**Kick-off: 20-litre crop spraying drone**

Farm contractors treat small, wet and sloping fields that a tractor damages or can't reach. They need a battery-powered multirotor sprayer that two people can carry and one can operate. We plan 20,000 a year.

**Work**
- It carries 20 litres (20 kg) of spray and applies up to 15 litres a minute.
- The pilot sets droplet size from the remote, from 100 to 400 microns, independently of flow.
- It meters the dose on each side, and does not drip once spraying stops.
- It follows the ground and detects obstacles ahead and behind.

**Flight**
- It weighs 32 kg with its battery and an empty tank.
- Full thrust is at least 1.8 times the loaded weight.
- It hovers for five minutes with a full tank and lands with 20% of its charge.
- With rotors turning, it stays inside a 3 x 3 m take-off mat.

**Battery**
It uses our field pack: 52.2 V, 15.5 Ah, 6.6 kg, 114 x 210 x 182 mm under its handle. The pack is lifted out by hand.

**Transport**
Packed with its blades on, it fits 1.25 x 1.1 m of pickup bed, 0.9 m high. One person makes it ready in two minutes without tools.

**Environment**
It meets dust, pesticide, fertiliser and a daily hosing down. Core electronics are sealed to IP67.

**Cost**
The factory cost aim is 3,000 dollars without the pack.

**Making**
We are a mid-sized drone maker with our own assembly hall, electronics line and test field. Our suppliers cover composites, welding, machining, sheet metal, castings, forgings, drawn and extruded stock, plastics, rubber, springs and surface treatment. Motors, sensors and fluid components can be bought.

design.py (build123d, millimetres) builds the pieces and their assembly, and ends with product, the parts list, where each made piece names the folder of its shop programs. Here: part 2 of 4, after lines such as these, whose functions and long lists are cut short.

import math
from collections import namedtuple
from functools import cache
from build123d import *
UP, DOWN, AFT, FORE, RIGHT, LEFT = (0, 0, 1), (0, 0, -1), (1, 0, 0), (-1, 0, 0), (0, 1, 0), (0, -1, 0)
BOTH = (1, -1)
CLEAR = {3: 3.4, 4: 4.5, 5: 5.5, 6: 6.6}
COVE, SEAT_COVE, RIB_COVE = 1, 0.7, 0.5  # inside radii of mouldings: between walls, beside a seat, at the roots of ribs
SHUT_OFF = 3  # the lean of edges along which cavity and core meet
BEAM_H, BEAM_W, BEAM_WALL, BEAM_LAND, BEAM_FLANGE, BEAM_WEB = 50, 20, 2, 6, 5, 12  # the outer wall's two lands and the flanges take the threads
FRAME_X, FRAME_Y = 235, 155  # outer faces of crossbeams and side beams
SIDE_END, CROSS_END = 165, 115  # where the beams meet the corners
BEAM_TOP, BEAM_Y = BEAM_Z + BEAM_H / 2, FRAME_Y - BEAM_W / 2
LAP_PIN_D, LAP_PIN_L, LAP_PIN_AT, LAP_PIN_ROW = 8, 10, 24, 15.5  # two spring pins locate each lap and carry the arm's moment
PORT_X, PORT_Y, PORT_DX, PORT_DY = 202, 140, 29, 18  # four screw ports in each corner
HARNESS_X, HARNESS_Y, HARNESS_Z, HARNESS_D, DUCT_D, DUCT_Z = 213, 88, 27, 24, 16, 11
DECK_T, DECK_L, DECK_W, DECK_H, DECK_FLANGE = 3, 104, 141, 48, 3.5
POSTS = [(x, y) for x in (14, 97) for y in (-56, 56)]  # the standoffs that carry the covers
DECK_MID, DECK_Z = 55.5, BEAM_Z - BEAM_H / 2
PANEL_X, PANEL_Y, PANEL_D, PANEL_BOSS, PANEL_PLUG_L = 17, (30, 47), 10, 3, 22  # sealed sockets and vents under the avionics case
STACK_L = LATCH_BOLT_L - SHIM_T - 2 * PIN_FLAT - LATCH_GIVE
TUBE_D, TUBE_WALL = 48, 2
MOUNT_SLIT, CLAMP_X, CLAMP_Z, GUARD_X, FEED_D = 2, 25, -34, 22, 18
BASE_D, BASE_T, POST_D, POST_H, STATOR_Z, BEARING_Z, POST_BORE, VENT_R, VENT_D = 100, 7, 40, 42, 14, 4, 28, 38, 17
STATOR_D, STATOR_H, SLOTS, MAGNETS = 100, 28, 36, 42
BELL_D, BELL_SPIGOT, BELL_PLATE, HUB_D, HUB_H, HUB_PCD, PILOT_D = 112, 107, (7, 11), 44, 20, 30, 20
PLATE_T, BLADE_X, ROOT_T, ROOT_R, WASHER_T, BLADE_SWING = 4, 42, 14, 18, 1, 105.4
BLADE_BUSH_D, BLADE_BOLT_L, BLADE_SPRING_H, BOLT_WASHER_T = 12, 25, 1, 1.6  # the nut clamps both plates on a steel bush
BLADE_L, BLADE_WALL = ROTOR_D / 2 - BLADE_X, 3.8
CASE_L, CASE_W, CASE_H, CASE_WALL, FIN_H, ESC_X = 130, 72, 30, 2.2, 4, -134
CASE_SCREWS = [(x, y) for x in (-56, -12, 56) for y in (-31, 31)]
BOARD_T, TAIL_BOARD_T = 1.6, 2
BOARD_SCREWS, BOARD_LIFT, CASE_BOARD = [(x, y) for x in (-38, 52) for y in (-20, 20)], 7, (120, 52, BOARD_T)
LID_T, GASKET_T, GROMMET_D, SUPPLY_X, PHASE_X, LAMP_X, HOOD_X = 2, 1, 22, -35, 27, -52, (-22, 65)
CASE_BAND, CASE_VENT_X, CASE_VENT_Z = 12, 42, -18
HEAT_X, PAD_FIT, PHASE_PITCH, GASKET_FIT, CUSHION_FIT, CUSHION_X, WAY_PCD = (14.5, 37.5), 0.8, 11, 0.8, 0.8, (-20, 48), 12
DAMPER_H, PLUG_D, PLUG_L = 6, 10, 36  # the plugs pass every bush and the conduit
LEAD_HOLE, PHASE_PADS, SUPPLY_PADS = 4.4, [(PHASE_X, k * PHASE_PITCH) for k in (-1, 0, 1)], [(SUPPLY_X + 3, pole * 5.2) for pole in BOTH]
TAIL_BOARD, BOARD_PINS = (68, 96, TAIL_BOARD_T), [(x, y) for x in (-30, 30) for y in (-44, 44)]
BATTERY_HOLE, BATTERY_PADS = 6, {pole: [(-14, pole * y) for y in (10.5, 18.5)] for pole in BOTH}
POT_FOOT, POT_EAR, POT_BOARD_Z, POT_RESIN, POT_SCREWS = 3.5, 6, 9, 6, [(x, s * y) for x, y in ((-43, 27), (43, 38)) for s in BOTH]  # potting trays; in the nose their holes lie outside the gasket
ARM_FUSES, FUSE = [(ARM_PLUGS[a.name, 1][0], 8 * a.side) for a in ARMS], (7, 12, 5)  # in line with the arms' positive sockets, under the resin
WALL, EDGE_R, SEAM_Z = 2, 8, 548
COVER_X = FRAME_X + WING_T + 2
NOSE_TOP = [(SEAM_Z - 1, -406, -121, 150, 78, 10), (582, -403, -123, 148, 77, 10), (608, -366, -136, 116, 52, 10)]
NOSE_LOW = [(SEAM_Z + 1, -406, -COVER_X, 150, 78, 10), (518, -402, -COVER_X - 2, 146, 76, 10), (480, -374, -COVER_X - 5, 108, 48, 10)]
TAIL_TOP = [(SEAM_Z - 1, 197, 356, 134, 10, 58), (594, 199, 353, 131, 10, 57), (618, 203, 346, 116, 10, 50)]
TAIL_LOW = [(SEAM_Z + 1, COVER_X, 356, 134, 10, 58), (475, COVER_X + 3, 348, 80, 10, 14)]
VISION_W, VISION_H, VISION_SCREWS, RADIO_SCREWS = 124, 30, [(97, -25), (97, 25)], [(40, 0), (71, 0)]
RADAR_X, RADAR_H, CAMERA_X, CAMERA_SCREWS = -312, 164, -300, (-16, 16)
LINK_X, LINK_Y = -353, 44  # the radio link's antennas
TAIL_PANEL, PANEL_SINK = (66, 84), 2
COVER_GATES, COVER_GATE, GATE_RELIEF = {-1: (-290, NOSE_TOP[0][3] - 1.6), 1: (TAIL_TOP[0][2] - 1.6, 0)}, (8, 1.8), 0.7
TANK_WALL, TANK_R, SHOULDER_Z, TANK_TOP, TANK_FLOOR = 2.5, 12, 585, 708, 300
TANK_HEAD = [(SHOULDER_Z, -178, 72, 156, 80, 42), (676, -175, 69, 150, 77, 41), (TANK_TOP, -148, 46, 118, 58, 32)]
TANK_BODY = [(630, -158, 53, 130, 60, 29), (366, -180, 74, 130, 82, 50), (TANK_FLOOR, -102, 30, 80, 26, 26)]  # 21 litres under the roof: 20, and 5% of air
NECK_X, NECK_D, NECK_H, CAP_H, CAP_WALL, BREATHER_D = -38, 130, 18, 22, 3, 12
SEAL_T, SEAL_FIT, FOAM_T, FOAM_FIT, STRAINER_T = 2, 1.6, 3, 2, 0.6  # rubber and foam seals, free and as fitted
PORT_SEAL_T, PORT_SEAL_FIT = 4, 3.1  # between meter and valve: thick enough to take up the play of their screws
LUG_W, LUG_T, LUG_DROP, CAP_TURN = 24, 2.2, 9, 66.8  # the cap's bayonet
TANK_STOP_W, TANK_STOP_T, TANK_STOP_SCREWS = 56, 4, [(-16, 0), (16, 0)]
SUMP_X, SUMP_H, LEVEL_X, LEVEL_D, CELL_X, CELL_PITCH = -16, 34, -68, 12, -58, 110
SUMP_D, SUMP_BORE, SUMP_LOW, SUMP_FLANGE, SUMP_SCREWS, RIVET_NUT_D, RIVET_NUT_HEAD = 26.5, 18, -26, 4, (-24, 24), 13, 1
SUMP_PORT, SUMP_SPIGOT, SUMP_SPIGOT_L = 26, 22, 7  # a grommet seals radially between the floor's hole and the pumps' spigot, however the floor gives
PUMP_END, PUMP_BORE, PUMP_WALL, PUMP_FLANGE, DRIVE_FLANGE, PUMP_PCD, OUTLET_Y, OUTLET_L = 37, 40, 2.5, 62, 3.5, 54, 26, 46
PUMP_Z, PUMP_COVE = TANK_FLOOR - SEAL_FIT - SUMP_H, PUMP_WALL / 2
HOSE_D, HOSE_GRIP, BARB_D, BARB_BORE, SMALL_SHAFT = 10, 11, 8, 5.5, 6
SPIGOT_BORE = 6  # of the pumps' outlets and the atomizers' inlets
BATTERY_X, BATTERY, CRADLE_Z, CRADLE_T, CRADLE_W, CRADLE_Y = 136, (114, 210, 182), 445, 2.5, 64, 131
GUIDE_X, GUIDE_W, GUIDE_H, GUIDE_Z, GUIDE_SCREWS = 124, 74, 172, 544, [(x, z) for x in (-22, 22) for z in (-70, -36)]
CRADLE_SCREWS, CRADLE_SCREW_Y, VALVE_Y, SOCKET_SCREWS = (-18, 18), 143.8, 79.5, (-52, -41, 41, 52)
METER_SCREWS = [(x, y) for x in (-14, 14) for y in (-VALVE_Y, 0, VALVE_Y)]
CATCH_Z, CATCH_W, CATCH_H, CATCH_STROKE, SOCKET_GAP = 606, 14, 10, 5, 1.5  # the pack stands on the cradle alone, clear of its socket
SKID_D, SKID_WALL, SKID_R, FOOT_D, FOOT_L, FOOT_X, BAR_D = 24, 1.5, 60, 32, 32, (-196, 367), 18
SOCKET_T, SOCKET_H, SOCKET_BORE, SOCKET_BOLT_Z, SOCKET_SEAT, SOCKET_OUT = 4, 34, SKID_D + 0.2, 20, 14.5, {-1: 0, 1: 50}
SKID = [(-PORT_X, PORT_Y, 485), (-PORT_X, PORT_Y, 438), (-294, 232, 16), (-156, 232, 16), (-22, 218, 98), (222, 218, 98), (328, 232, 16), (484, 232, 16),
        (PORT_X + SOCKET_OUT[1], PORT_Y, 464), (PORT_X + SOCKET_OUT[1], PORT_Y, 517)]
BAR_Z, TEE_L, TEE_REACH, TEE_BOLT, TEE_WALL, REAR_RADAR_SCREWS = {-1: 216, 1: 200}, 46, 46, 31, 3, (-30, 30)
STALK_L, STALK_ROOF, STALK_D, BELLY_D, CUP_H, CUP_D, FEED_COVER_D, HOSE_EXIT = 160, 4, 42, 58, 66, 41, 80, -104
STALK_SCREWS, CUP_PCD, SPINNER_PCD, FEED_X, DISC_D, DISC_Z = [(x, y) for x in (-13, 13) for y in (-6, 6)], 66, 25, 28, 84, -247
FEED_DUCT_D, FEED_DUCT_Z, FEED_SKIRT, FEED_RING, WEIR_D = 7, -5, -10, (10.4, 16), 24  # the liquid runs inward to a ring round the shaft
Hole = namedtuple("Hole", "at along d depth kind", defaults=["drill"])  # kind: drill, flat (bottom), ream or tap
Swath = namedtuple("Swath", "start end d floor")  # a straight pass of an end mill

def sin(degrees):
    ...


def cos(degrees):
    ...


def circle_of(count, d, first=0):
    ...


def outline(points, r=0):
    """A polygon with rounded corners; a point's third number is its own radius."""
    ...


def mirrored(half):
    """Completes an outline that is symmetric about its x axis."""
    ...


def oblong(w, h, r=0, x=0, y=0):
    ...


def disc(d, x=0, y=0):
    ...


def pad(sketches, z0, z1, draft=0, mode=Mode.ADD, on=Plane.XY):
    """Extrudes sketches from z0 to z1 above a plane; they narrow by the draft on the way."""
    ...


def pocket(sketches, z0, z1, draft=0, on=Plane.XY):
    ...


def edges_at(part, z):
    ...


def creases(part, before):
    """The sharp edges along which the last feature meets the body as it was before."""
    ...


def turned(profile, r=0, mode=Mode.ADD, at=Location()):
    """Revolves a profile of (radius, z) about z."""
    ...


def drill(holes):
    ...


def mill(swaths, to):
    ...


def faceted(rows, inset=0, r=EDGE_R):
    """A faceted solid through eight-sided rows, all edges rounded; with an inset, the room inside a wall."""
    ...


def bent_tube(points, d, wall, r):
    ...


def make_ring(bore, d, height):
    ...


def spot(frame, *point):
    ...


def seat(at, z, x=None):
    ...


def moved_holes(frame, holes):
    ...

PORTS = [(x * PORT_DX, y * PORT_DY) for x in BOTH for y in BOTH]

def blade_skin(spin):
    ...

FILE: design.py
def blade_cores(spin):
    """Pockets between ribs in the underside of the root"""
    r = ROOT_R - 3
    with BuildSketch() as plan:
        add(outline(mirrored([(-r, r, r - 0.5), (30, r, 40), (76, r + 5, 4)])))
        add([disc(BLADE_BUSH_D + 8), oblong(200, 2.6, 0, 0, 5.5), oblong(200, 2.6, 0, 0, -5.5)] + [oblong(2.6, 60, 0, x) for x in (0, 17, 44)], mode=Mode.SUBTRACT)
    with BuildPart() as cores:
        pad(list(plan.faces()), -9, 9, 1)
        add(blade_skin(spin).moved(Pos(0, 0, -BLADE_WALL)), mode=Mode.INTERSECT)
    return cores.solids()


def make_blade(spin):
    with BuildPart() as blade:
        add(blade_skin(spin))
        add(blade_cores(spin), mode=Mode.SUBTRACT)
        pocket(disc(BLADE_BUSH_D + 0.2), -ROOT_T, ROOT_T)
        pocket(disc(19), ROOT_T / 2, ROOT_T / 2 - BLADE_SPRING_H)  # for the friction spring
    return blade.part


# ---------------------------------------------------------------- electronics cases

CASE_FLOOR = CASE_WALL - CASE_H
CASE_HOLES = [Hole((x, y, 0), DOWN, 3, 8.5, "tap") for x, y in CASE_SCREWS] + [Hole((x, y, CASE_FLOOR + BOARD_LIFT), DOWN, 3, 5.5, "tap") for x, y in BOARD_SCREWS]
VENT_SEAT, VENT_WAY = (CASE_VENT_X, -CASE_W / 2 - 1 - CASE_VENT_Z * sin(1.5), CASE_VENT_Z), (0, -cos(1.5), -sin(1.5))  # square to the drafted pad
VENT_HOLES = [Hole(VENT_SEAT, tuple(-Vector(VENT_WAY)), PANEL_D, 8.5, "tap")]


def case_room():
    """The opening at the rim, between the screw bosses."""
    x1, y1, (a, b, c), boss = CASE_L / 2 - CASE_WALL, CASE_W / 2 - CASE_WALL, sorted({x for x, _ in CASE_SCREWS}), 3.2
    y0 = CASE_SCREWS[1][1] - boss
    return mirrored([(-x1, y0), (a + boss, y0), (a + boss, y1), (b - boss, y1), (b - boss, y0), (b + boss, y0), (b + boss, y1), (c - boss, y1), (c - boss, y0), (x1, y0)])


def case_blank(lamp):
    with BuildPart() as blank:
        pad(oblong(CASE_L, CASE_W, 6), 0, -CASE_H, 1.5)
        fillet(blank.edges().group_by(Axis.Z)[0], 3)
        if lamp:  # a band round the rim, and a pad below it on each side
            pad(oblong(CASE_L + 2, CASE_W + 2, 6), 0, -CASE_BAND, 1.5)
            pad(oblong(18, CASE_W + 2, 0, CASE_VENT_X), 0, CASE_VENT_Z - 8, 1.5)
        with BuildPart(mode=Mode.SUBTRACT) as room:
            pad(outline(case_room(), 2.5), 0, CASE_FLOOR, 1.5)
            fillet(room.edges().group_by(Axis.Z)[0], 1)
        pad([disc(7, *p) for p in BOARD_SCREWS], CASE_FLOOR, CASE_FLOOR + BOARD_LIFT, 3)
        pad([oblong(98, 2.2, 1, 9, 8 * k) for k in range(-3, 4)], -CASE_H, -CASE_H - FIN_H, 3)
        if lamp:
            pocket(oblong(10, 28, 3, LAMP_X), CASE_FLOOR, -CASE_H, 5)
            pad(oblong(17, 4.5, 1.5, CASE_VENT_X, 3.5 - CASE_W / 2), CASE_FLOOR, CASE_VENT_Z + 8, 1.5)  # for the vent's thread
            pad([oblong(13.5, 37, 2, x) for x in HEAT_X], CASE_FLOOR, CASE_FLOOR + BOARD_LIFT - PAD_FIT, 5)  # under the transistors, cored between the fins
            pocket([oblong(8.5, 5.2, 1.5, x, y) for x in HEAT_X for y in (-12, -4, 4, 12)], -CASE_H, 5.5 - CASE_H, 5)
    return blank.part


def make_case(lamp):
    with BuildPart() as case:
        add(case_blank(lamp))
        drill(CASE_HOLES + VENT_HOLES * lamp)
    return case.part


def make_case_gasket():
    with BuildPart() as gasket:
        pad(oblong(CASE_L + 2, CASE_W + 2, 6), 0, GASKET_T)
        pocket([oblong(CASE_L - 7, CASE_W - 20, 3)] + [disc(CLEAR[3], *p) for p in CASE_SCREWS], 0, GASKET_T)
    return gasket.part


def make_controller_lid():
    with BuildPart() as lid:
        pad(oblong(CASE_L + 2, CASE_W + 2, 6), 0, LID_T)
        pocket([disc(GROMMET_D, x) for x in (SUPPLY_X, PHASE_X)] + [disc(CLEAR[3], *p) for p in CASE_SCREWS], 0, LID_T)
    return lid.part


HOOD_R = TUBE_D / 2 + CUSHION_FIT  # strap and lid squeeze two rubber sleeves on the tube


def hood_arch(r):
    crown = HOOD_R + r
    return outline([(-r - 0.8, -1), (-r + 0.8, crown, r - 0.1), (r - 0.8, crown, r - 0.1), (r + 0.8, -1)])


def hood_span():
    """All between the strap's two leaning ends."""
    (x0, x1), lean = HOOD_X, 60 * sin(SHUT_OFF)
    return pad(outline([(x0 + 0.1, 0), (x1 - 0.1, 0), (x1 - 0.1 - lean, 60), (x0 + 0.1 + lean, 60)]), -CASE_W, CASE_W, mode=Mode.PRIVATE, on=Plane.XZ)


def make_controller_strap():
    (x0, x1), r = HOOD_X, HOOD_R
    with BuildPart() as strap:
        pad(hood_arch(r + WALL), x0 - 1, x1 + 1, on=Plane.YZ)
        pad(oblong(200, 200), 0, 3)
        fillet(edges_at(strap, 3).filter_by(Axis.X).sort_by(SortBy.LENGTH)[:2], SEAT_COVE)  # it ends short of the screws' heads
        pad(oblong(x1 - x0, CASE_W + 2, 5, (x0 + x1) / 2), 0, 60, 1, Mode.INTERSECT)
        add(hood_span(), mode=Mode.INTERSECT)
        pocket(hood_arch(r), x0 - 1, x1 + 1, on=Plane.YZ)
        pocket([disc(CLEAR[3], x, y) for x, y in CASE_SCREWS if x > x0], 0, 3)
    return strap.part


def make_lamp_lens():
    with BuildPart() as lens:
        pad(oblong(16, 36, 5), 0, 9, 4)
        fillet(lens.edges().group_by(Axis.Z)[-1], 3)
        offset(amount=-2, openings=lens.faces().sort_by(Axis.Z)[0])
    return lens.part


def make_board(size, screws, leads=(), lead_pairs=()):
    length, width, t = size
    slots = [SlotCenterToCenter(abs(y1 - y0), BATTERY_HOLE, rotation=90).face().moved(Pos(x, (y0 + y1) / 2)) for (x, y0), (_, y1) in lead_pairs]
    with BuildPart() as board:
        pad(oblong(length, width), 0, t)
        pocket([disc(3.2, *p) for p in screws] + [disc(LEAD_HOLE, *p) for p in leads] + slots, 0, t)
    return board.part


POT_TOP = POT_BOARD_Z + TAIL_BOARD_T + POT_RESIN


def pot_room():
    with BuildPart() as room:
        pad(oblong(TAIL_BOARD[0] + 1.6, TAIL_BOARD[1] + 1.6, 1.3), POT_TOP + 1, POT_FOOT + WALL, 0.6)
        fillet(edges_at(room, POT_FOOT + WALL), COVE)
    return room.part


def make_potting_tray():
    with BuildPart() as tray:
        pad(oblong(TAIL_BOARD[0] + 5.6, TAIL_BOARD[1] + 5.6, 3), POT_FOOT, POT_TOP + 1, 0.6)
        pad([oblong(abs(x) + 10, 10, 4.5, x / 2, y) for x, y in POT_SCREWS], POT_FOOT, POT_EAR, 1)
        pad([disc(8.5, *p) for p in POT_SCREWS], POT_FOOT, 0, 1)
        add(pot_room(), mode=Mode.SUBTRACT)
        pad([disc(4.6, *p) for p in BOARD_PINS], POT_FOOT + WALL, POT_BOARD_Z, 1)
        for z in (POT_FOOT, POT_FOOT + WALL):  # the roots of feet and posts
            fillet(edges_at(tray, z).filter_by(lambda edge: edge.is_closed), RIB_COVE)
        pad([disc(3, *p) for p in BOARD_PINS], POT_BOARD_Z, POT_BOARD_Z + 3, 1)
        pocket([disc(CLEAR[4], *p) for p in POT_SCREWS], 0, POT_EAR)
    return tray.part


def make_potting(plugs=(), fuses=()):
    """The resin round a board; only its sealed sockets and insulated leads stand out."""
    with BuildPart() as resin:
        add(pot_room())
        pocket(oblong(200, 200), POT_TOP, POT_TOP + 1)
        add([make_potting_tray(), make_board(TAIL_BOARD, BOARD_PINS).moved(Pos(0, 0, POT_BOARD_Z))], mode=Mode.SUBTRACT)
        for at in plugs:
            pocket(disc(PLUG_D, *at), POT_TOP, POT_TOP - POT_RESIN)
        for at in fuses:
            pocket(oblong(*FUSE[:2], 0, *at), POT_TOP - POT_RESIN, POT_TOP - POT_RESIN + FUSE[2])
    return resin.part


# ---------------------------------------------------------------- covers, about the seam's height

def from_seam(rows):
    return [(z - SEAM_Z, *rest) for z, *rest in rows]


def posts(end):
    return [(end * (FRAME_X + x), y) for x, y in POSTS]


def top_skin(end, inset=0):
    with BuildPart() as skin:
        add(faceted(from_seam(TAIL_TOP if end > 0 else NOSE_TOP), inset))
        pocket(oblong(1000, 400), -inset, -20)
        if end < 0:  # the bay for the tank's head
            _, x0, _, half, cut, _ = TANK_HEAD[0]
            x0, y0 = x0 - 4 - inset, half - cut + 4 + 0.4 * inset
            whole = skin.part
            pocket(outline(mirrored([(x0, y0, 12 + inset), (x0 + 120, y0 + 120, 0)])), 62, -5, SHUT_OFF)
            if inset:
                fillet([e for e in creases(skin, whole) if e.center().Z > 0], COVE)
        else:  # a sunk panel in the roof
            roof = TAIL_TOP[-1][0] - SEAM_Z - inset
            pocket(oblong(TAIL_PANEL[0] + inset, TAIL_PANEL[1] + inset, 10, FRAME_X + DECK_MID), roof, roof - PANEL_SINK, 35)
    return skin.part


def make_top_cover(end):
    high = (TAIL_TOP if end > 0 else NOSE_TOP)[-1][0] - SEAM_Z
    with BuildPart() as cover:
        add(top_skin(end))
        add(top_skin(end, WALL), mode=Mode.SUBTRACT)
        pocket([disc(CLEAR[4], *p) for p in posts(end)], high - 4, high + 1)
        pocket(oblong(2 * COVER_X + 4, 500), -1, (BEAM_TOP + 1 if end > 0 else BEAM_TOP + 7) - SEAM_Z, 2)  # over the frame
        if end > 0:
            pocket([oblong(100, 100, 4, COVER_X - 47, s * (CROSS_END + 46)) for s in BOTH], -1, high + 1, 1)  # round the corners
            pocket(oblong(100, 76, 4, FRAME_X - 45), -1, high + 1, 1)  # for the battery's plug
        else:
            pocket(disc(10, RADAR_X), high - 4, high + 1)
            pocket([oblong(4, 16, 1.5, RADAR_X + 10 * k, s * 132) for k in range(6) for s in BOTH], high - 28, high, 1)  # air outlets
            pocket(oblong(40, VISION_W + 1.5, 0, NOSE_TOP[0][1]), -1, VISION_H / 2 + 0.3, 1)
    return cover.part


def low_skin(end, inset=0):
    rows = from_seam(TAIL_LOW if end > 0 else NOSE_LOW)
    with BuildPart() as skin:
        add(faceted(rows, inset))
        pocket(oblong(1000, 400), inset, 20)
        d = 10.5 + 2 * inset  # screw wells; the two next to the frame are open toward it
        wells = [oblong(d + 30, d, d / 2 - 0.2, x - end * 15, y) for x, y in posts(end)[:2]] + [disc(d, *p) for p in posts(end)[2:]]
        whole, top = skin.part, DECK_Z - SEAM_Z - WALL + inset
        pocket(wells, rows[-1][0] - 1, top, 1)
        mouths = creases(skin, whole)
        if inset:
            fillet([e for e in mouths if e.center().Z < top - 1], COVE)
        else:
            fillet([e for e in edges_at(skin, top) if e not in mouths], SEAT_COVE)
    return skin.part


def make_low_cover(end):
    deck, floor = DECK_Z - SEAM_Z, (TAIL_LOW if end > 0 else NOSE_LOW)[-1][0] - SEAM_Z
    with BuildPart() as cover:
        add(low_skin(end))
        add(low_skin(end, WALL), mode=Mode.SUBTRACT)
        pocket([disc(CLEAR[4], *p) for p in posts(end)], deck - 4, deck + 1)
        pocket(oblong(COVER_GATE[0] + 2, COVER_GATE[0] + 2, 0, *COVER_GATES[end]), 1, -GATE_RELIEF, SHUT_OFF)  # for what is left of the top cover's gate
        slots = [oblong(22, 3, 1.2, end * (FRAME_X + 38), 9 * k) for k in range(-4, 5)]  # air inlets and drains
        pocket(slots, floor + WALL + 1, floor - 1, 1)
        pocket(oblong(16, 220, 0, end * (COVER_X - 2)), 1, deck + 5, 1)  # for the corners' screws
        pocket(oblong(16, DECK_W + 4, 0, end * (COVER_X - 2)), 1, deck - 0.5, 1)  # for the deck
        if end > 0:
            pocket(oblong(16, 70, 0, COVER_X - 1), 1, floor + 5, 1)  # for the pumps' and valves' leads
        else:
            pocket([oblong(16, 28, 0, -COVER_X, s * HARNESS_Y) for s in BOTH], 1, floor + 14, 1)  # for the harness
            pocket(oblong(40, VISION_W + 1.5, 0, NOSE_LOW[0][1]), 1, -VISION_H / 2 - 0.3, 1)
            pocket([disc(CLEAR[3], CAMERA_X, y) for y in CAMERA_SCREWS] + [disc(10, CAMERA_X)] + [disc(8.5, LINK_X, s * LINK_Y) for s in BOTH], floor - 1, floor + 4)
    return cover.part


# ---------------------------------------------------------------- tank, pumps and battery bay

TANK_HOLES = [Hole((x - NECK_X, 0, 0), UP, d, TANK_WALL + 2, "flat") for x, d in [(SUMP_X, SUMP_PORT), (LEVEL_X, LEVEL_D)] + [(SUMP_X + dx, 7) for dx in SUMP_SCREWS]]


def tank_skin(inset=0, neck=NECK_H):
    """About the neck's axis, up from the floor."""
    top, shoulder, r = TANK_TOP - TANK_FLOOR, SHOULDER_Z - TANK_FLOOR + inset, NECK_D / 2
    under = top + NECK_H - LUG_DROP
    with BuildPart() as skin:
        for rows in (TANK_HEAD, TANK_BODY):
            add(faceted([(z - TANK_FLOOR + (TANK_R if k == 0 else 0), x0 - NECK_X, x1 - NECK_X, *rest) for k, (z, x0, x1, *rest) in enumerate(rows)], inset, TANK_R))
        ledge = skin.faces().filter_by(Plane.XY).filter_by_position(Axis.Z, shoulder - 0.1, shoulder + 0.1)[0]
        fillet(ledge.inner_wires()[0].edges(), 1.5 + inset)
        turned([(0, top - 20), (r + 4, top - 20), (r + 4, top - inset), (r - inset, top - inset, 2 + inset), (r - inset, top + neck), (0, top + neck)])
        if not inset:  # four bayonet lugs, each with a ramp at one end and a stop at the other
            with BuildPart():
                for k in range(4):
                    side = outline([(-16, under + 1), (-6, under), (LUG_W / 2, under), (LUG_W / 2, under - 4), (LUG_W / 2 + LUG_T, under - 4),
                                    (LUG_W / 2 + LUG_T, under + LUG_T), (-16, under + LUG_T)])
                    pad(side, 0, -NECK_D, on=Plane.XZ.rotated((0, 0, 90 * k)))
                turned([(r - 1, top), (r + LUG_T, top), (r + LUG_T, top + NECK_H), (r - 1, top + NECK_H)], mode=Mode.INTERSECT)
    return skin.part


def make_tank():
    with BuildPart() as tank:
        add(tank_skin())
        add(tank_skin(TANK_WALL), mode=Mode.SUBTRACT)
        drill(TANK_HOLES)
    return tank.part


CAP_SEAL, CAP_LIFT = (NECK_D - 14, NECK_D, FOAM_T), 2 * FOAM_FIT + STRAINER_T  # one seal over and one under the strainer's rim
CAP_BORE = NECK_D + 2 * LUG_T + 0.8


def cap_windows(z0, z1, lean=SHUT_OFF):
    """The room over the cap's four claws."""
    r = NECK_D / 2 + 0.5
    with BuildPart() as room:
        pad([oblong(20, LUG_W, 0, NECK_D / 2).rotate(Axis.Z, 90 * k) for k in range(4)], z0, z1, -lean)
        turned([(r, z0), (CAP_BORE / 2 + 0.4, z0), (CAP_BORE / 2 + 0.7, z1), (r - max((z1 - z0) * sin(lean), 0.3), z1)], mode=Mode.INTERSECT)
    return room.part


def make_tank_cap():
    r, w, claw, spigot = CAP_BORE / 2, CAP_WALL, -CAP_LIFT - LUG_DROP, CAP_SEAL[0] / 2 + 0.25
    with BuildPart() as cap:
        turned([(BREATHER_D / 2, 0), (spigot - 2, 0), (spigot - 1.8, -1.6), (spigot, -1.6), (spigot, 0), (r, 0), (r + 0.35, w - CAP_H), (r + w + 0.4, w - CAP_H),
                (r + w, w, 2), (BREATHER_D / 2, w)])
        pad([oblong(4, 3, 1.2, r + w + 0.5).rotate(Axis.Z, 15 * k) for k in range(24)], w - CAP_H, 0, 1)  # grip ribs
        pad([oblong(42, 2, 0.8, 40).rotate(Axis.Z, 60 * k) for k in range(6)], w, w + 2.5, 2)
        turned([(14, w), (16, w), (15.9, w + 2.5), (14.1, w + 2.5)])  # round the vent
        add(cap_windows(claw - LUG_T, claw, 1).solids())
        add(cap_windows(claw, w).solids(), mode=Mode.SUBTRACT)
    return cap.part


def make_tank_stop():
    """Under a side beam, y toward the tank and z down."""
    w, edge = TANK_STOP_W / 2, BEAM_W / 2
    with BuildPart() as block:
        pad(outline([(-w, 1 - edge), (w, 1 - edge), (w, edge), (0, edge + w), (-w, edge)], 5), 0, 16, 1)
        pocket(outline([(3 - w, -30), (w - 3, -30), (w - 3, edge - 1), (0, edge + w - 4), (3 - w, edge - 1)], 2), 16, TANK_STOP_T, 1)
        pocket([disc(CLEAR[4], *p) for p in TANK_STOP_SCREWS], 0, TANK_STOP_T)
    return block.part


def pump_bore(inset=0):
    """Half of the housing's room along the pumps' axis: the inlet and one chamber."""
    r = PUMP_BORE / 2 + inset
    return [(0, 0), (9 + inset, 0), (9.3 + inset, 18 - inset), (r - 0.25, 21 - inset, PUMP_COVE), (r, PUMP_END), (0, PUMP_END)]


def pump_frame(side):
    return seat((0, 0, 0), (0, side, 0), AFT)


SUMP_HOLE = Hole((0, 0, SUMP_LOW), UP, 20, 13, "tap")  # for the strainer, which comes out from below and drains the tank

def pump_blank():
    r, flange, mouth = PUMP_BORE / 2 + PUMP_WALL, PUMP_FLANGE / 2, SUMP_H + SUMP_SPIGOT_L
    with BuildPart() as blank:
        for s in BOTH:
            turned([(0, 0), (11.8, 0), (11.8, 16, PUMP_COVE), (r, 19, PUMP_COVE + PUMP_WALL), (r, PUMP_END - 6.1, SEAT_COVE),
                    (flange, PUMP_END - 5.6), (flange, PUMP_END), (0, PUMP_END)], at=pump_frame(s))
            pad(disc(BARB_D, s * OUTLET_Y), 15, OUTLET_L, on=Plane.YZ)
            turned([(0, -3.5), (BARB_D / 2, -3.5), (BARB_D / 2 + 0.3, -3.2), (BARB_D / 2, 0), (0, 0)], at=seat((OUTLET_L, s * OUTLET_Y, 0), AFT, RIGHT))  # barb
        pad(disc(SUMP_D), 0, SUMP_H, 1)
        pad(disc(SUMP_D), 0, SUMP_LOW, 0.5)
        pad(outline(mirrored([(-flange, 7), (0, 16, 20), (flange, 7)]), 6), SUMP_H - SUMP_FLANGE, SUMP_H, 1)
        fillet(edges_at(blank, SUMP_H - SUMP_FLANGE).filter_by(lambda edge: edge.is_closed), PUMP_COVE)
        pad(disc(SUMP_SPIGOT), SUMP_H, mouth, 0.5)
        chamfer(edges_at(blank, mouth), 0.7, 1.5, reference=blank.faces().sort_by(Axis.Z)[-1])  # leads into the grommet
        fillet(edges_at(blank, SUMP_H).filter_by(lambda edge: edge.is_closed), RIB_COVE)
        pad([disc(RIVET_NUT_D, x) for x in SUMP_SCREWS], SUMP_H, SUMP_H + SEAL_FIT - RIVET_NUT_HEAD)  # they land on the nuts' heads and set the squeeze of the grommet's brim
        pocket([disc(CLEAR[5], x) for x in SUMP_SCREWS], SUMP_H + 1, SUMP_H - SUMP_FLANGE)
        for s in BOTH:
            turned(pump_bore(), mode=Mode.SUBTRACT, at=pump_frame(s))
            turned([(21, PUMP_END), (21, PUMP_END - 1.55, 0.4), (23.7, PUMP_END - 1.55, 0.4), (23.7, PUMP_END)], mode=Mode.SUBTRACT, at=pump_frame(s))  # O-ring 42 x 2
            pocket([disc(2.4, *p) for p in circle_of(4, PUMP_PCD, 45)], PUMP_END, PUMP_END - 7, on=Plane(pump_frame(s)))
            pocket(disc(SPIGOT_BORE, s * OUTLET_Y), OUTLET_L, 15, 0.5, on=Plane.YZ)
        for z in (mouth, SUMP_LOW):
            pocket(disc(SUMP_BORE - 0.5), 0, z, -0.5)
    return blank.part


def make_pump_housing():
    with BuildPart() as housing:
        add(pump_blank())
        drill([SUMP_HOLE])
    return housing.part


def d_shaft(d, flat):
    with BuildSketch() as section:
        Circle(d / 2)
        with Locations((d - flat, 0)):
            Rectangle(d, d, mode=Mode.SUBTRACT)
    return section.face()


def make_impeller():
    with BuildPart() as impeller:
        pad(disc(PUMP_BORE - 3), 0, 2)
        pad(disc(11), 2, 8, 1)
        pad([oblong(10.5, 1.8, 0.7, 12.8).rotate(Axis.Z, 60 * k) for k in range(6)], 2, 14, 1)
        pocket(d_shaft(SMALL_SHAFT + 0.1, 0.5), 0, 8)
    return impeller.part


CRADLE_TAB = FRAME_Y - 5


def cradle_section():
    t, y, top = CRADLE_T, CRADLE_Y, BEAM_TOP - CRADLE_Z
    outer, inner = [(0, y + t, 2 * t), (top, y + t, t), (top, CRADLE_TAB)], [(top + t, CRADLE_TAB), (top + t, y, 2 * t), (t, y, t)]
    return outline([(p[1], p[0], *p[2:]) for p in mirrored(outer + inner)])


def make_battery_cradle():
    with BuildPart() as cradle:
        pad(cradle_section(), -CRADLE_W / 2, CRADLE_W / 2, on=Plane.YZ)
        fillet([e for e in cradle.edges() if abs(e.length - CRADLE_T) < 0.01], CRADLE_T)
        pocket([disc(CLEAR[4], *p) for p in METER_SCREWS] + [disc(CLEAR[4], x, s * CRADLE_SCREW_Y) for x in CRADLE_SCREWS for s in BOTH], 0, 200)
        pocket([disc(4, x, GUIDE_Z + z - CRADLE_Z) for x, z in GUIDE_SCREWS], -200, 200, on=Plane.XZ)
    return cradle.part


GUIDE_DEEP, RAIL_W, RAIL_H = CRADLE_Y - BATTERY[1] / 2 - 0.5, 26, 6
CATCH_Y = CATCH_Z - GUIDE_Z


def guide_skin(inset=0):
    with BuildPart() as skin:
        pad(oblong(GUIDE_W - 2 * inset, GUIDE_H - 2 * inset, 9 - inset), 0, GUIDE_DEEP - inset, 2)
        fillet(skin.edges().group_by(Axis.Z)[-1], 4 - inset)
        pad(oblong(RAIL_W - 2 * inset, GUIDE_H - 20 - 2 * inset, 11 - inset), GUIDE_DEEP - inset, GUIDE_DEEP + RAIL_H - inset, 2)
        fillet(skin.edges().group_by(Axis.Z)[-1], COVE + WALL - inset)
        fillet(skin.faces().filter_by(Plane.XY).sort_by(Axis.Z)[1].inner_wires()[0].edges(), SEAT_COVE + inset)
    return skin.part


def make_battery_guide():
    floor, top, lintel = GUIDE_DEEP - WALL, GUIDE_DEEP + RAIL_H, CATCH_Y + CATCH_H / 2 + 0.3
    with BuildPart() as guide:
        add(guide_skin())
        with BuildPart(mode=Mode.SUBTRACT) as room:
            add(whole := guide_skin(WALL))
            pocket([oblong(GUIDE_W, 1.9, 0, 0, y) for y in (-14, 24, lintel + 1)], floor + RAIL_H, 2, 0.5)
            pocket([disc(8, *p) for p in GUIDE_SCREWS], floor, 0, 0.5)
            fillet([e for e in creases(room, whole) if e.center().Z > 3], RIB_COVE)  # the roots of ribs and bosses
        pocket([disc(3, *p) for p in GUIDE_SCREWS], 0, floor - 2, 0.6)
        pocket(oblong(CATCH_W + 2, CATCH_H + 1.5, 0, 0, lintel - (CATCH_H + 1.5) / 2), top - WALL - COVE, top)  # for the pack's catch
    return guide.part


# ---------------------------------------------------------------- landing gear

def socket_hole(end):
    return Hole((SOCKET_OUT[end], SOCKET_SEAT, SOCKET_BOLT_Z), LEFT, 4.2, 2 * SOCKET_SEAT + 1)


def socket_flats(x):
    return [Swath((x - 12, s * (SOCKET_SEAT + 8)), (x + 12, s * (SOCKET_SEAT + 8)), 16, SOCKET_BOLT_Z - 5) for s in BOTH]


def socket_blank(end):
    x, w, h = SOCKET_OUT[end], PORT_DX + 7, PORT_DY + 6
    with BuildPart() as blank:
        pad(outline(mirrored([(-w, h), (w, h)] + [(w + 4, 18), (x + 18, 18, 16)] * (end > 0)), 5), 0, SOCKET_T, 3)
        pad(disc(33, x), SOCKET_T, SOCKET_H, 1.5)
        ribs = [oblong(78, 3.2, 1, 6, s * 12.4) for s in BOTH] if end > 0 else [oblong(2 * w - 4, 3, 1)]
        pad(ribs, SOCKET_T, SOCKET_T + (16 if end > 0 else 10), 2)
        pocket(disc(SKID_D - 0.6, x), SOCKET_H, SOCKET_T + 0.5, 1.5)
        pocket([disc(CLEAR[4] + 0.4, *p) for p in PORTS] + [disc(VENT_D + 0.2)] * (end > 0), SOCKET_T, 0, 3)
    return blank.part


def make_leg_socket(end):
    with BuildPart() as socket:
        add(socket_blank(end))
        r = SOCKET_BORE / 2
        turned([(0, SOCKET_T), (r, SOCKET_T), (r, SOCKET_H - 0.5), (r + 0.5, SOCKET_H), (0, SOCKET_H)], mode=Mode.SUBTRACT, at=Pos(SOCKET_OUT[end], 0))
        mill(socket_flats(SOCKET_OUT[end]), SOCKET_H)
        drill([socket_hole(end)])
    return socket.part


def skid_path(side):
    return [(x, side * y, z) for x, y, z in SKID]


def tee_frame(end, side):
    """On a leg: x toward the other leg, z square to both legs."""
    top, low = (Vector(p) for p in (skid_path(side)[1:3] if end < 0 else skid_path(side)[-2:-4:-1]))
    leg = (low - top).normalized()
    inward = Vector(0, -side, 0)
    return seat(top + leg * ((BAR_Z[end] - top.Z) / leg.Z), Vector(-leg.Z, 0, leg.X) * end, inward - leg * inward.dot(leg))


def skid_holes(side):
    r, path = SKID_D / 2, skid_path(side)
    holes = [Hole((x, y + r, z + SOCKET_T - SOCKET_BOLT_Z), LEFT, 4.2, SKID_D + 1) for x, y, z in (path[0], path[-1])]
    return holes + [h for end in BOTH for h in moved_holes(tee_frame(end, side), [Hole((0, 0, r), DOWN, 4.2, SKID_D + 1)])]


def make_skid(side):
    with BuildPart() as skid:
        add(bent_tube(skid_path(side), SKID_D, SKID_WALL, SKID_R))
        drill(skid_holes(side))
    return skid.part


def crossbar_path(end):
    return [tuple(spot(tee_frame(end, s), x, 0, 0)) for s, x in ((1, SKID_D / 2 + 2), (1, 66), (-1, 66), (-1, SKID_D / 2 + 2))]


def crossbar_holes(end):
    x, _, z = crossbar_path(end)[1]
    holes = [h for s in BOTH for h in moved_holes(tee_frame(end, s), [Hole((TEE_BOLT, 0, BAR_D / 2), DOWN, 4.2, BAR_D + 1)])]
    return holes + [Hole((x, y, z + BAR_D / 2), DOWN, 4.2, BAR_D + 1) for y in REAR_RADAR_SCREWS if end > 0]


def make_crossbar(end):
    with BuildPart() as bar:
        add(bent_tube(crossbar_path(end), BAR_D, SKID_WALL, SKID_R))
        drill(crossbar_holes(end))
    return bar.part


TEE_SEATS, TEE_GAP = [(0, SKID_D / 2 + TEE_WALL + 1.5), (TEE_BOLT, BAR_D / 2 + TEE_WALL + 1.5)], 0.3


def make_tee_half():
    with BuildPart() as tee:
        pad(disc(SKID_D + 2 * TEE_WALL), -TEE_L, TEE_L, on=Plane.XZ)
        pad(disc(BAR_D + 2 * TEE_WALL), 0, 2 * TEE_REACH, on=Plane.YZ)
        for x, z in TEE_SEATS:
            pad(disc(10, x), z - 4, z, 3)
        pocket(disc(SKID_D), -TEE_L, TEE_L, on=Plane.XZ)
        pocket(disc(BAR_D), 0, 2 * TEE_REACH, on=Plane.YZ)
        pad(oblong(2 * TEE_REACH, TEE_L), TEE_GAP, 20, 1.5, Mode.INTERSECT)
        pocket([disc(CLEAR[4], x) for x, _ in TEE_SEATS], 0, 20)
    return tee.part


def foot_section():
    with BuildSketch() as section:
        Circle(FOOT_D / 2)
        Circle(SKID_D / 2 + 0.03, mode=Mode.SUBTRACT)
        Polygon((0, 0), (40, 20), (-40, 20), align=None, mode=Mode.SUBTRACT)
    return section.face()


def make_skid_foot():
    with BuildPart() as foot:
        pad(foot_section(), -FOOT_L / 2, FOOT_L / 2)
    return foot.part


# ---------------------------------------------------------------- atomizer

STALK_HOLE = Hole((BELLY_D / 2, 0, HOSE_EXIT), FORE, 20, 16, "flat")


def stalk_profile(inset):
    top, belly = STALK_D / 2 - inset, BELLY_D / 2 - inset
    roof = -STALK_ROOF * inset / WALL
    return [(0, roof), (top, roof, 3 - inset), (top + 1.3, -118, 20), (belly - 0.3, -146, 12), (belly, -STALK_L), (0, -STALK_L)]


def cup_ears():
    return [oblong(10, 7, 3, CUP_PCD / 2 - 1.2).rotate(Axis.Z, 60 + 120 * k) for k in range(3)]


def stalk_blank():
    with BuildPart() as blank:
        turned(stalk_profile(0))
        pad(cup_ears(), -STALK_L, 8 - STALK_L, 1)
        turned(stalk_profile(WALL), mode=Mode.SUBTRACT)
        pocket([disc(FEED_D)] + [disc(CLEAR[3], *p) for p in STALK_SCREWS], 0, -STALK_ROOF)
        pocket([disc(2.45, *p) for p in circle_of(3, CUP_PCD, 60)], -STALK_L, 8 - STALK_L, 0.5)
    return blank.part


def make_atomizer_stalk():
    with BuildPart() as stalk:
        add(stalk_blank())
        drill([STALK_HOLE])
    return stalk.part


def cup_profile(inset):
    belly, low = BELLY_D / 2 - inset, CUP_D / 2 - inset
    return [(0, 0), (belly, 0), (belly - 0.3, -14, 8), (low + 0.6, -36, 20), (low, inset - CUP_H, 3 - inset), (0, inset - CUP_H)]


def make_atomizer_cup():  # die-cast, to lead the motor's heat into the rotor's wash
    with BuildPart() as cup:
        turned(cup_profile(0))
        pad(cup_ears(), 0, -3, 1)
        turned(cup_profile(WALL), mode=Mode.SUBTRACT)
        pocket([disc(10)] + [disc(CLEAR[3], *p) for p in circle_of(4, SPINNER_PCD, 45)], -CUP_H, WALL - CUP_H)
        pocket([disc(3.2, *p) for p in circle_of(3, CUP_PCD, 60)], 0, -3)
    return cup.part


def feed_duct():
    return pad(disc(FEED_DUCT_D, 0, FEED_DUCT_Z), FEED_COVER_D / 2, FEED_RING[1] / 2 - 1, 0.5, Mode.PRIVATE, Plane.YZ)


def make_feed_cover():
    r, (inner, outer), low = FEED_COVER_D / 2, FEED_RING, FEED_SKIRT
    rib, mouth = FEED_DUCT_Z - low, low - 2
    with BuildPart() as cover:
        turned([(0, 0), (r - 0.3, 0, 1.2), (r, low), (r - 2, low), (r - 2.2, -2), (0, -2)])
        pad(outline([(-rib - 0.2, -1, 0), (-rib, low, rib - 0.2), (rib, low, rib - 0.2), (rib + 0.2, -1, 0)]), 6, r - 1.2, on=Plane.YZ)
        pad(disc(outer + 3), -2, mouth, 0.6)
        pocket(disc(outer), mouth, -1.5, 0.6)
        pad(disc(inner + 1), -1.5, mouth, 2.5)  # keeps the liquid off the shaft
        fillet(edges_at(cover, -1.5), SEAT_COVE)
        fillet(edges_at(cover, -2), SEAT_COVE)
        pocket([disc(5.8, *p) for p in circle_of(4, SPINNER_PCD, 45)], -2, -3)  # seats for the screws' heads
        pocket([disc(6.5, *p) for p in circle_of(3, CUP_PCD, 60)], -2, 0)  # the cup's screws and their driver pass here
        pad(disc(BARB_D + 0.3, FEED_X), 0, 14, 0.6)
        fillet(edges_at(cover, 0).sort_by_distance((FEED_X, 0, 0))[0], COVE)
        pocket(disc(SPIGOT_BORE, FEED_X), 14, FEED_DUCT_Z, 0.6)
        add(feed_duct(), mode=Mode.SUBTRACT)
        pocket(disc(8.8), 0, mouth, 0.6)
        pocket([disc(CLEAR[3], *p) for p in circle_of(4, SPINNER_PCD, 45)], -2, 0)
    return cover.part


def make_atomizer_disc():
    """The liquid gathers in a ring behind the weir and spills over it evenly into the grooves."""
    r, weir = DISC_D / 2, WEIR_D / 2
    with BuildPart() as spinner:
        pad(disc(DISC_D), 0, 2)
        pad(disc(10.5), 2, 8, 1)
        turned([(weir, 2), (weir + 1.4, 2), (weir + 1.3, 4.5), (weir, 4.5)])
        pad([oblong(20, 1.2, 0, r - 16).rotate(Axis.Z, 15 * k) for k in range(24)], 2, 5, 1)
        pad([oblong(2.5, 1.5, 0, r - 2).rotate(Axis.Z, 7.5 * k + 3.75) for k in range(48)], 2, 9, 1)
        pocket(d_shaft(SMALL_SHAFT + 0.1, 0.5), 0, 8)
    return spinner.part


def make_disc_top():
    """The upper layer, welded on the ribs; it closes the grooves."""
    return make_ring(WEIR_D + 7, DISC_D - 11, 1.5)


# ---------------------------------------------------------------- standard parts

def hexagon(flats):
    return outline(circle_of(6, flats / cos(30)))


@cache
def make_screw(kind, d, length):
    head, high, key = {("Screw", 3): (5.5, 3, 2.5), ("Screw", 4): (7, 4, 3), ("Screw", 5): (8.5, 5, 4), ("Button screw", 3): (5.7, 1.65, 2),
                       ("Button screw", 4): (7.6, 2.2, 2.5), ("Button screw", 5): (9.5, 2.75, 3), ("Screw", 6): (10, 6, 5),
                       ("Tapping screw", 2.9): (5.5, 2.4, 2), ("Tapping screw", 3.5): (6.6, 2.9, 2.5)}[kind, d]
    r, tip = head / 2, (0.8 * d, 0.1 * d) if kind == "Tapping screw" else (0.12 * d, 0.38 * d)
    crown = [(r, 0.9 * high), (0.9 * r, high)] if kind == "Screw" else [(r, 0.2 * high), (0.8 * r, 0.7 * high), (0.48 * r, high)]
    with BuildPart() as screw:
        turned([(0, -length), (tip[1], -length), (d / 2, tip[0] - length), (d / 2, 0), (r, 0), *crown, (0, high)])
        pocket(hexagon(key), high, 0.45 * high)
    return screw.part


@cache
def make_nut(d):
    flats, body, high = {4: (7, 3.2, 5), 8: (13, 4, 4)}[d]
    with BuildPart() as nut:
        pad(hexagon(flats), 0, body)
        pad(disc(0.9 * flats), 0, high)
        pocket(disc(d), 0, high)
    return nut.part


def make_standoff(d, length, stud=0):
    with BuildPart() as post:
        pad(hexagon({4: 7, 5: 8}[d]), 0, length)
        pocket(disc(d), length, max(length - 12, 4))
        if stud:
            pad(disc(d), 0, -stud)
        else:
            pocket(disc(d), 0, 12)
    return post.part


def make_shoulder_screw(d, length):  # ISO 7379
    m, reach, neck, neck_l, head, high, key = {6: (5, 9.5, 3.9, 2.4, 10, 4.5, 3), 8: (6, 11, 4.6, 2.6, 13, 5.5, 4)}[d]
    r, end = d / 2 - 0.01, -length
    with BuildPart() as bolt:
        turned([(0, end - reach), (m / 2, end - reach), (m / 2, end - neck_l), (neck / 2, end - neck_l), (neck / 2, end), (r, end), (r, 0), (head / 2, 0), (head / 2, high, 0.8), (0, high)])
        pocket(hexagon(key), high, 0.4 * high)
    return bolt.part


def make_flange_nut():  # DIN 6927, M6
    with BuildPart() as nut:
        turned([(0, 0), (7.1, 0), (7.1, 1.1), (4.5, 2.2), (4.5, 7.3), (0, 7.3)])
        pad(hexagon(10), 0, 6)
        pocket(disc(6), 0, 7.3)
    return nut.part


def make_wave_washer(bore, d, t, high):
    """Three waves, at the working height."""
    rims = [Edge.make_spline([(x, y, (high - t) / 2 * (1 + cos(30 * k))) for k, (x, y) in enumerate(circle_of(36, across))], periodic=True) for across in (bore, d)]
    with BuildPart() as washer:
        extrude(Face.make_surface_from_curves(*rims), amount=t, dir=UP)
    return washer.part


def make_spring_stack():  # DIN 2093 A 12.5, six nested pairs face to face with their inner rims at the ends, as fitted
    pitch = STACK_L / 6
    inner, outer = ([(r + 0.3 * (k % 2), k * pitch) for k in range(7)] for r in (3.1, 5.95))
    return make_round(inner + outer[::-1])


def make_spring_pin():  # ISO 8752
    with BuildPart() as pin:
        add(make_ring(LAP_PIN_D - 3, LAP_PIN_D, LAP_PIN_L))
        pocket(oblong(LAP_PIN_D, 0.8, 0, LAP_PIN_D / 2), 0, LAP_PIN_L)
    return pin.part


def make_blind_rivet():  # before its tail is swollen
    return make_round([(0, -9.5), (2.4, -9.5), (2.4, 0), (4.75, 0), (4.75, 0.6), (2.5, 1.5), (0, 1.5)])


def make_rivet_nut():  # before its neck is folded
    return make_round([(0, -17), (3.5, -17), (3.5, 0), (RIVET_NUT_D / 2, 0), (RIVET_NUT_D / 2, RIVET_NUT_HEAD), (2.8, RIVET_NUT_HEAD), (2.8, -5), (2.5, -5), (2.5, -15), (0, -15)])


def make_circlip():  # DIN 471, 15 x 1
    with BuildPart() as ring:
        pad([disc(17.8, 0, 0.4), oblong(10, 4.5, 1, 0, -8.2)], 0, 1)
        pocket([disc(14.3), oblong(3.3, 8, 0, 0, -8)] + [disc(1.7, s * 3.35, -8.4) for s in BOTH], 0, 1)
    return ring.part


def make_o_ring(bore, cord):
    with BuildPart() as ring:
        Torus((bore + cord) / 2, cord / 2)
    return ring.part


def make_round(profile):
    with BuildPart() as part:
        turned(profile)
    return part.part


def make_slug(d, height):
    return make_round([(0, 0), (d / 2, 0), (d / 2, height), (0, height)])


def make_bush(hole, length):
    r = hole / 2
    return make_round([(r - 1.5, -1.5), (r + 2, -1.5), (r + 2, 0), (r + 0.2, 0), (r + 0.2, length), (r - 1.5, length)])


WAYS = [(0, 0)] + circle_of(6, WAY_PCD)


def make_grommet():
    r = GROMMET_D / 2
    with BuildPart() as grommet:
        turned([(0, -1.5), (r + 2, -1.5), (r + 2, 0), (r + 0.3, 0), (r + 0.3, 3), (r - 0.5, 6.5), (0, 6.5)])
        pocket([disc(5, *p) for p in WAYS], -1.5, 6.5)  # a membrane in each way grips its lead, or stays shut
    return grommet.part


def make_tank_grommet():
    bore, r = SUMP_SPIGOT / 2 - 0.4, SUMP_PORT / 2 + 0.2
    return make_round([(bore, 0), (16, 0), (16, SEAL_T), (r, SEAL_T), (r, 5), (r - 0.5, 6), (bore, 6)])


def make_hose_clip():
    with BuildPart() as clip:
        pad([disc(HOSE_D + 1.4), oblong(3, 4, 0, 0, -HOSE_D / 2 - 1.5)], 0, 5)
        pocket(disc(HOSE_D - 0.2), 0, 5)
    return clip.part


def make_thermal_pad():
    with BuildPart() as sheet:
        pad(oblong(12, 34, 1), 0, 1)
    return sheet.part


def make_arm_fuse():
    with BuildPart() as fuse:
        pad(oblong(*FUSE[:2]), 0, FUSE[2])
    return fuse.part


# ---------------------------------------------------------------- bought units, by their outsides

def make_stator():
    r = STATOR_D / 2
    with BuildPart() as stator:
        turned([(POST_D / 2, 0), (r - 15, 0), (r - 15, -5, 2), (r - 3, -5, 2), (r - 3, STATOR_H + 5, 2), (r - 15, STATOR_H + 5, 2), (r - 15, STATOR_H), (POST_D / 2, STATOR_H)])
        pad([oblong(4, 6.4, 0, r - 2.1).rotate(Axis.Z, 360 / SLOTS * (k + 0.5)) for k in range(SLOTS)], 0, STATOR_H)
        pocket([disc(9, *p) for p in circle_of(12, 56)], 0, STATOR_H)
    return stator.part


def make_magnet_ring():
    with BuildPart() as ring:
        turned([(BELL_SPIGOT / 2, -3), (BELL_D / 2, -3), (BELL_D / 2, STATOR_H + BELL_PLATE[0]), (BELL_SPIGOT / 2, STATOR_H + BELL_PLATE[0])])
        pad([oblong(3.2, 6, 0, STATOR_D / 2 + 2.3).rotate(Axis.Z, 360 / MAGNETS * (k + 0.5)) for k in range(MAGNETS)], 0, STATOR_H)
    return ring.part


BATTERY_Z, SOCKET_HIGH = CRADLE_Z + CRADLE_T, 26


CATCH_TAB, CATCH_TIP = 36, BATTERY[1] / 2 - RAIL_H + CATCH_STROKE


def make_battery():
    (length, width, high), rail, nose = BATTERY, GUIDE_X - BATTERY_X, BEAM_TOP + SOCKET_HIGH + SOCKET_GAP - BATTERY_Z
    with BuildPart() as battery:
        pad(oblong(length, width, 12), 5, high)
        chamfer(battery.edges().group_by(Axis.Z)[-1], 5)
        pad([oblong(60, 12, 2, rail, s * 92) for s in BOTH], 0, 5)
        pocket([oblong(RAIL_W + 0.6, 2 * RAIL_H, 0, rail, s * width / 2) for s in BOTH], 0, high)
        pocket([oblong(4, 6, 0, e * length / 2, 16 * k) for e in BOTH for k in range(-5, 6)], 20, 110)  # cooling grooves
        pad(oblong(54, 68, 6, FRAME_X - BATTERY_X - 27), nose, high - 6)
        pad([oblong(16, 3.04, 0, FRAME_X - BATTERY_X - 16, 9 * k) for k in range(-2, 3)], nose, nose - 15)  # blades, gripped by the socket's sprung, floating contacts
        handle = [(-84, high - 1), (-66, high + 24, 10), (66, high + 24, 10), (84, high - 1), (68, high - 1), (59, high + 13, 4), (-59, high + 13, 4), (-68, high - 1)]
        pad(outline(handle), -13, 13, on=Plane.YZ)
        pocket(oblong(64, 116, 10), high, high - 12)
        pad(disc(14, 42), high - 1, high + 1)  # main switch
        for s in BOTH:  # the ways of the catches and their finger tabs
            pocket(oblong(CATCH_W + 0.3, CATCH_H + 0.3, 0, rail, CATCH_Z - BATTERY_Z), s * width / 2, s * (CATCH_TAB - CATCH_STROKE), on=Plane.XZ)
            pocket(oblong(CATCH_W + 0.3, 2 * CATCH_STROKE, 0, rail, s * CATCH_TAB), CATCH_Z - BATTERY_Z, high)
    return battery.part


def make_battery_catch():
    """Sprung outward inside the pack; its ramp rides over the guide's rail, and the hand on the handle draws its tab in."""
    h, tab = CATCH_H / 2, CATCH_TAB + CATCH_STROKE
    with BuildPart() as catch:
        pad(outline([(CATCH_TAB, -h), (CATCH_TIP - CATCH_STROKE, -h), (CATCH_TIP, h - 1.5), (CATCH_TIP, h), (tab, h), (tab, 30, 2), (CATCH_TAB, 30, 2)]),
            -CATCH_W / 2, CATCH_W / 2, on=Plane.YZ)
    return catch.part


def make_battery_socket():
    with BuildPart() as socket:
        pad(oblong(34, 70, 4, -15), 0, SOCKET_HIGH)
        pad(oblong(18, 116, 4, -BEAM_W / 2), 0, 4)
        pocket([oblong(17, 3, 0, -16, 9 * k) for k in range(-2, 3)], SOCKET_HIGH, 10)
        pocket([disc(CLEAR[4], -BEAM_W / 2, y) for y in SOCKET_SCREWS], 0, 4)
    return socket.part


def make_load_cell():
    with BuildPart() as cell:
        pad(oblong(CELL_PITCH + 10, 20, 3), 0, 3)
        pad(oblong(CELL_PITCH - 16, 20), 3, SHOULDER_Z - BEAM_TOP)
        pocket(oblong(60, 4, 1.8, 0, 6), -20, 20, on=Plane.XZ)
        pocket([disc(CLEAR[4], s * CELL_PITCH / 2) for s in BOTH], 0, 3)
    return cell.part


def make_front_radar():
    feet = [(x - RADAR_X, y) for x, y in posts(-1)]
    with BuildPart() as radar:
        pad(oblong(116, 100, 38), 22, RADAR_H, 1.5)
        fillet(radar.edges().group_by(Axis.Z)[-1], 12)
        pad(oblong(132, 104, 36, 6), 3, 22, 4)
        pad(oblong(118, 128, 10, 12), 0, 3)
        pocket([disc(CLEAR[4], *p) for p in feet], 0, 3)
    return radar.part


def make_rear_radar():
    """About the crossbar that it hangs from."""
    drum = [(0, -50), (18, -50), (20, -55), (36, -55), (38, -51), (42, -51), (44, -55), (52, -55, 5), (52, 55, 10), (0, 55)]
    with BuildPart() as radar:
        turned(drum, at=seat((0, 0, -76), RIGHT, UP))
        pad(oblong(34, 84, 6), -4, -32)
        pocket(disc(BAR_D), -50, 50, on=Plane.XZ)
        pocket([disc(4, 0, y) for y in REAR_RADAR_SCREWS], 0, -24)
    return radar.part


def make_vision_module():
    front, mid = -NOSE_TOP[0][1] - FRAME_X + 2, SEAM_Z - DECK_Z
    with BuildPart() as module:
        pad(oblong(VISION_W, VISION_H, 4, 0, mid), front - 32, front, on=Plane.YZ)
        pad(outline([(92, 0), (DECK_L + 4, 0), (front - 30, mid), (front - 22, mid - 8), (DECK_L + 8, -7), (92, -7)]), -32, 32, on=Plane.XZ)
        pocket([disc(d, s * y, mid) for s in BOTH for d, y in ((16, 48), (20, 22))], front, front - 3, 20, on=Plane.YZ)  # lenses and lamps
        pocket([disc(3, *p) for p in VISION_SCREWS], 0, -7)
    return module.part


def make_radio_module():
    with BuildPart() as module:
        pad(oblong(50, 40, 4, DECK_MID), 0, -18)
        pocket([oblong(60, 2.5, 0, DECK_MID, 6 * k) for k in range(-2, 3)], -15, -18)
        pocket([disc(3, *p) for p in RADIO_SCREWS], 0, -8)
    return module.part


CAMERA_DROP = 96


def make_camera_yoke():
    with BuildPart() as yoke:
        pad(oblong(30, 56, 5), 0, -8)
        for s in BOTH:
            pad(outline([(-10, -8), (-10, -CAMERA_DROP - 10, 9), (10, -CAMERA_DROP - 10, 9), (10, -8)]), s * 19, s * 28, on=Plane.XZ)
        pocket(disc(8, 0, -CAMERA_DROP), -25, 25, on=Plane.XZ)
        pocket([disc(3, 0, y) for y in CAMERA_SCREWS], 0, -7)
    return yoke.part


def make_camera_head():
    with BuildPart() as head:
        pad(disc(36), -18.9, 18.9, on=Plane.XZ)
        pad(disc(7.9), -24.8, 24.8, on=Plane.XZ)
        pad(disc(20), 0, -23, on=Plane.YZ)
    return head.part


def make_spinner_motor():
    with BuildPart() as motor:
        turned([(4.05, 0), (17, 0), (17, 46, 2), (0, 46), (0, 20), (4.05, 20)])
        pocket([disc(3, *p) for p in circle_of(4, SPINNER_PCD, 45)], 0, 7)
    return motor.part


SPINNER_Z = WALL - STALK_L - CUP_H


def make_spinner_shaft():
    with BuildPart() as shaft:
        pad(disc(8), 8, SPINNER_Z - DISC_Z + 19.9)
        pad(d_shaft(SMALL_SHAFT, 0.5), 0.2, 8)
        pocket(disc(3), 0, 10)
    return shaft.part


def make_pump_drive():
    with BuildPart() as drive:
        turned([(13, 0), (PUMP_FLANGE / 2, 0), (PUMP_FLANGE / 2, DRIVE_FLANGE), (23, DRIVE_FLANGE), (23, 58, 5), (0, 58), (0, 16), (13, 16)])
        pad(disc(4), 16, 1)  # the fixed spindle in the closed shell
        pocket([disc(CLEAR[3], *p) for p in circle_of(4, PUMP_PCD, 45)], 0, DRIVE_FLANGE)
    return drive.part


def make_pump_rotor():
    with BuildPart() as rotor:
        turned([(0, -1), (12, -1), (12, 15.9), (2.03, 15.9), (2.03, 0.9), (0, 0.9)])
        pad(d_shaft(SMALL_SHAFT, 0.5), -1, -8.8)
        pocket(disc(3), -8.8, -1.8)
    return rotor.part


PORT_Z, PORT_END = -18, VALVE_Y - 18 - PORT_SEAL_FIT


def make_flow_meter():
    with BuildPart() as meter:
        pad(oblong(48, 84, 6), 0, -36)
        pad([disc(BARB_D, 0, s * OUTLET_Y) for s in BOTH], -36, -50)
        pad(disc(16, 0, PORT_Z), -PORT_END, PORT_END, on=Plane.XZ)
        pad(disc(BARB_D, 0, PORT_Z), -PORT_END - 6, PORT_END + 6, on=Plane.XZ)
        for s in BOTH:
            pocket(disc(BARB_BORE, 0, s * OUTLET_Y), PORT_Z, -50)
            pocket(disc(6, 0, PORT_Z), s * (OUTLET_Y - 5), s * VALVE_Y, on=Plane.XZ)
        pocket([disc(4, x) for x, y in METER_SCREWS if y == 0], 0, -9)
    return meter.part


def make_valve(side):
    """The inlet takes the meter's spigot; the outlet points to the tail."""
    with BuildPart() as valve:
        pad(oblong(40, 36, 5), 0, -30)
        turned([(0, -30), (17, -30), (17, -64, 3), (0, -64)])
        pad(disc(BARB_D, 0, PORT_Z), 20, 34, on=Plane.YZ)
        pocket(disc(BARB_BORE, 0, PORT_Z), 0, 34, on=Plane.YZ)
        pocket(disc(BARB_D + 0.2, 0, PORT_Z), -4 * side, 18 * side, on=Plane.XZ)
        pocket([disc(4, x) for x, y in METER_SCREWS if y == 0], 0, -9)
    return valve.part


def make_outlet_filter():
    """Up from the face of its winged head: thread, ports to both pumps, a land in the sump, and the mesh in the tank."""
    r, ports, floor = SUMP_BORE / 2 - 0.35, SEAL_FIT - SUMP_LOW, 2 * SEAL_FIT - SUMP_LOW + SUMP_H
    with BuildPart() as outlet:
        turned([(0, -4), (15, -4), (15, 0), (10, 0), (10, 12), (r, 12), (r, floor + 60), (0, floor + 60), (0, floor + 58), (r - 1.2, floor + 58), (r - 1.2, 12), (0, 12)])
        pad(oblong(30, 5, 2), -4, -16, 2)
        pocket(disc(13, 0, ports), -r, r, on=Plane.XZ)
        pocket([oblong(4, 4, 0, r).rotate(Axis.Z, 45 * k) for k in range(8)], floor + 1, floor + 56)
    return outlet.part


def make_fill_strainer():
    rim, r, t = NECK_D / 2, CAP_SEAL[0] / 2 + 0.25, STRAINER_T
    with BuildPart() as basket:
        turned([(0, -70), (r - 8, -70), (r, -5), (r, 0), (rim, 0), (rim, t), (r - t, t), (r - t, -5), (r - 8 - t, t - 70), (0, t - 70)])
        pocket([disc(12, *p) for p in circle_of(6, 36) + circle_of(12, 74)], -70, -69)
    return basket.part


def make_level_sensor():
    r = LEVEL_D / 2 + 0.05  # over its seal, which the nut outside swells in the hole
    return make_round([(0, -12), (r, -12), (r, -3), (r + 3, -3), (r + 3, 0), (r, 0), (r, TANK_WALL + 3), (4, TANK_WALL + 3), (4, 10), (0, 14)])


def make_link_antenna():
    return make_round([(0, -8), (4, -8), (4, 0), (8, 0), (8, 8), (6, 12), (5, 60, 4), (0, 60)])


def make_panel_socket():  # with its lead's plug in place
    return make_round([(0, -6), (PANEL_D / 2, -6), (PANEL_D / 2, 0), (6.5, 0), (6.5, 3), (5, 3), (5, 14), (3, PANEL_PLUG_L), (0, PANEL_PLUG_L)])


def make_plug(lead, on_board=False):  # a mated pair
    r, tail = PLUG_D / 2, lead / 2 + 1
    start = [(0, 0), (r, 0)] if on_board else [(lead / 2, 0), (tail, 0), (r, 6)]
    return make_round(start + [(r, PLUG_L - 6), (tail, PLUG_L), (start[0][0], PLUG_L)])


def make_case_vent():
    with BuildPart() as vent:
        turned([(3, -6), (PANEL_D / 2, -6), (PANEL_D / 2, 0), (6.5, 0), (6.5, 4, 1.5), (0, 4), (0, 0), (3, 0)])
        pocket(hexagon(4), 4, 1.5)
    return vent.part


def make_board_damper():
    return make_round([(0, -4.5), (1.5, -4.5), (1.5, 0), (3.25, 0), (3.25, DAMPER_H), (1.5, DAMPER_H), (1.5, DAMPER_H - 4), (0, DAMPER_H - 4)])


def make_antenna():
    return make_round([(0, -10), (4, -10), (4, 0), (19, 0), (19, 14), (17, 18), (15.5, 76, 7), (0, 76)])


def make_cap_vent():
    r, w = BREATHER_D / 2, CAP_WALL
    return make_round([(r - 2, -3), (r - 0.4, -3), (r + 0.6, -0.5), (r + 0.6, 0), (r, 0), (r, w), (r + 5, w), (r + 5, w + 3, 1.5), (0, w + 3), (0, w + 2), (r - 2, w + 2)])


# ---------------------------------------------------------------- where each copy goes, in the order of assembly

PLACES, BODIES, SCREWS = {}, {"frame": []}, {}
JOINS, JOINTS, STOPS, DRIVES, FOLLOWERS, SPRINGS, LIMBS = [], [], [], [], [], [], []
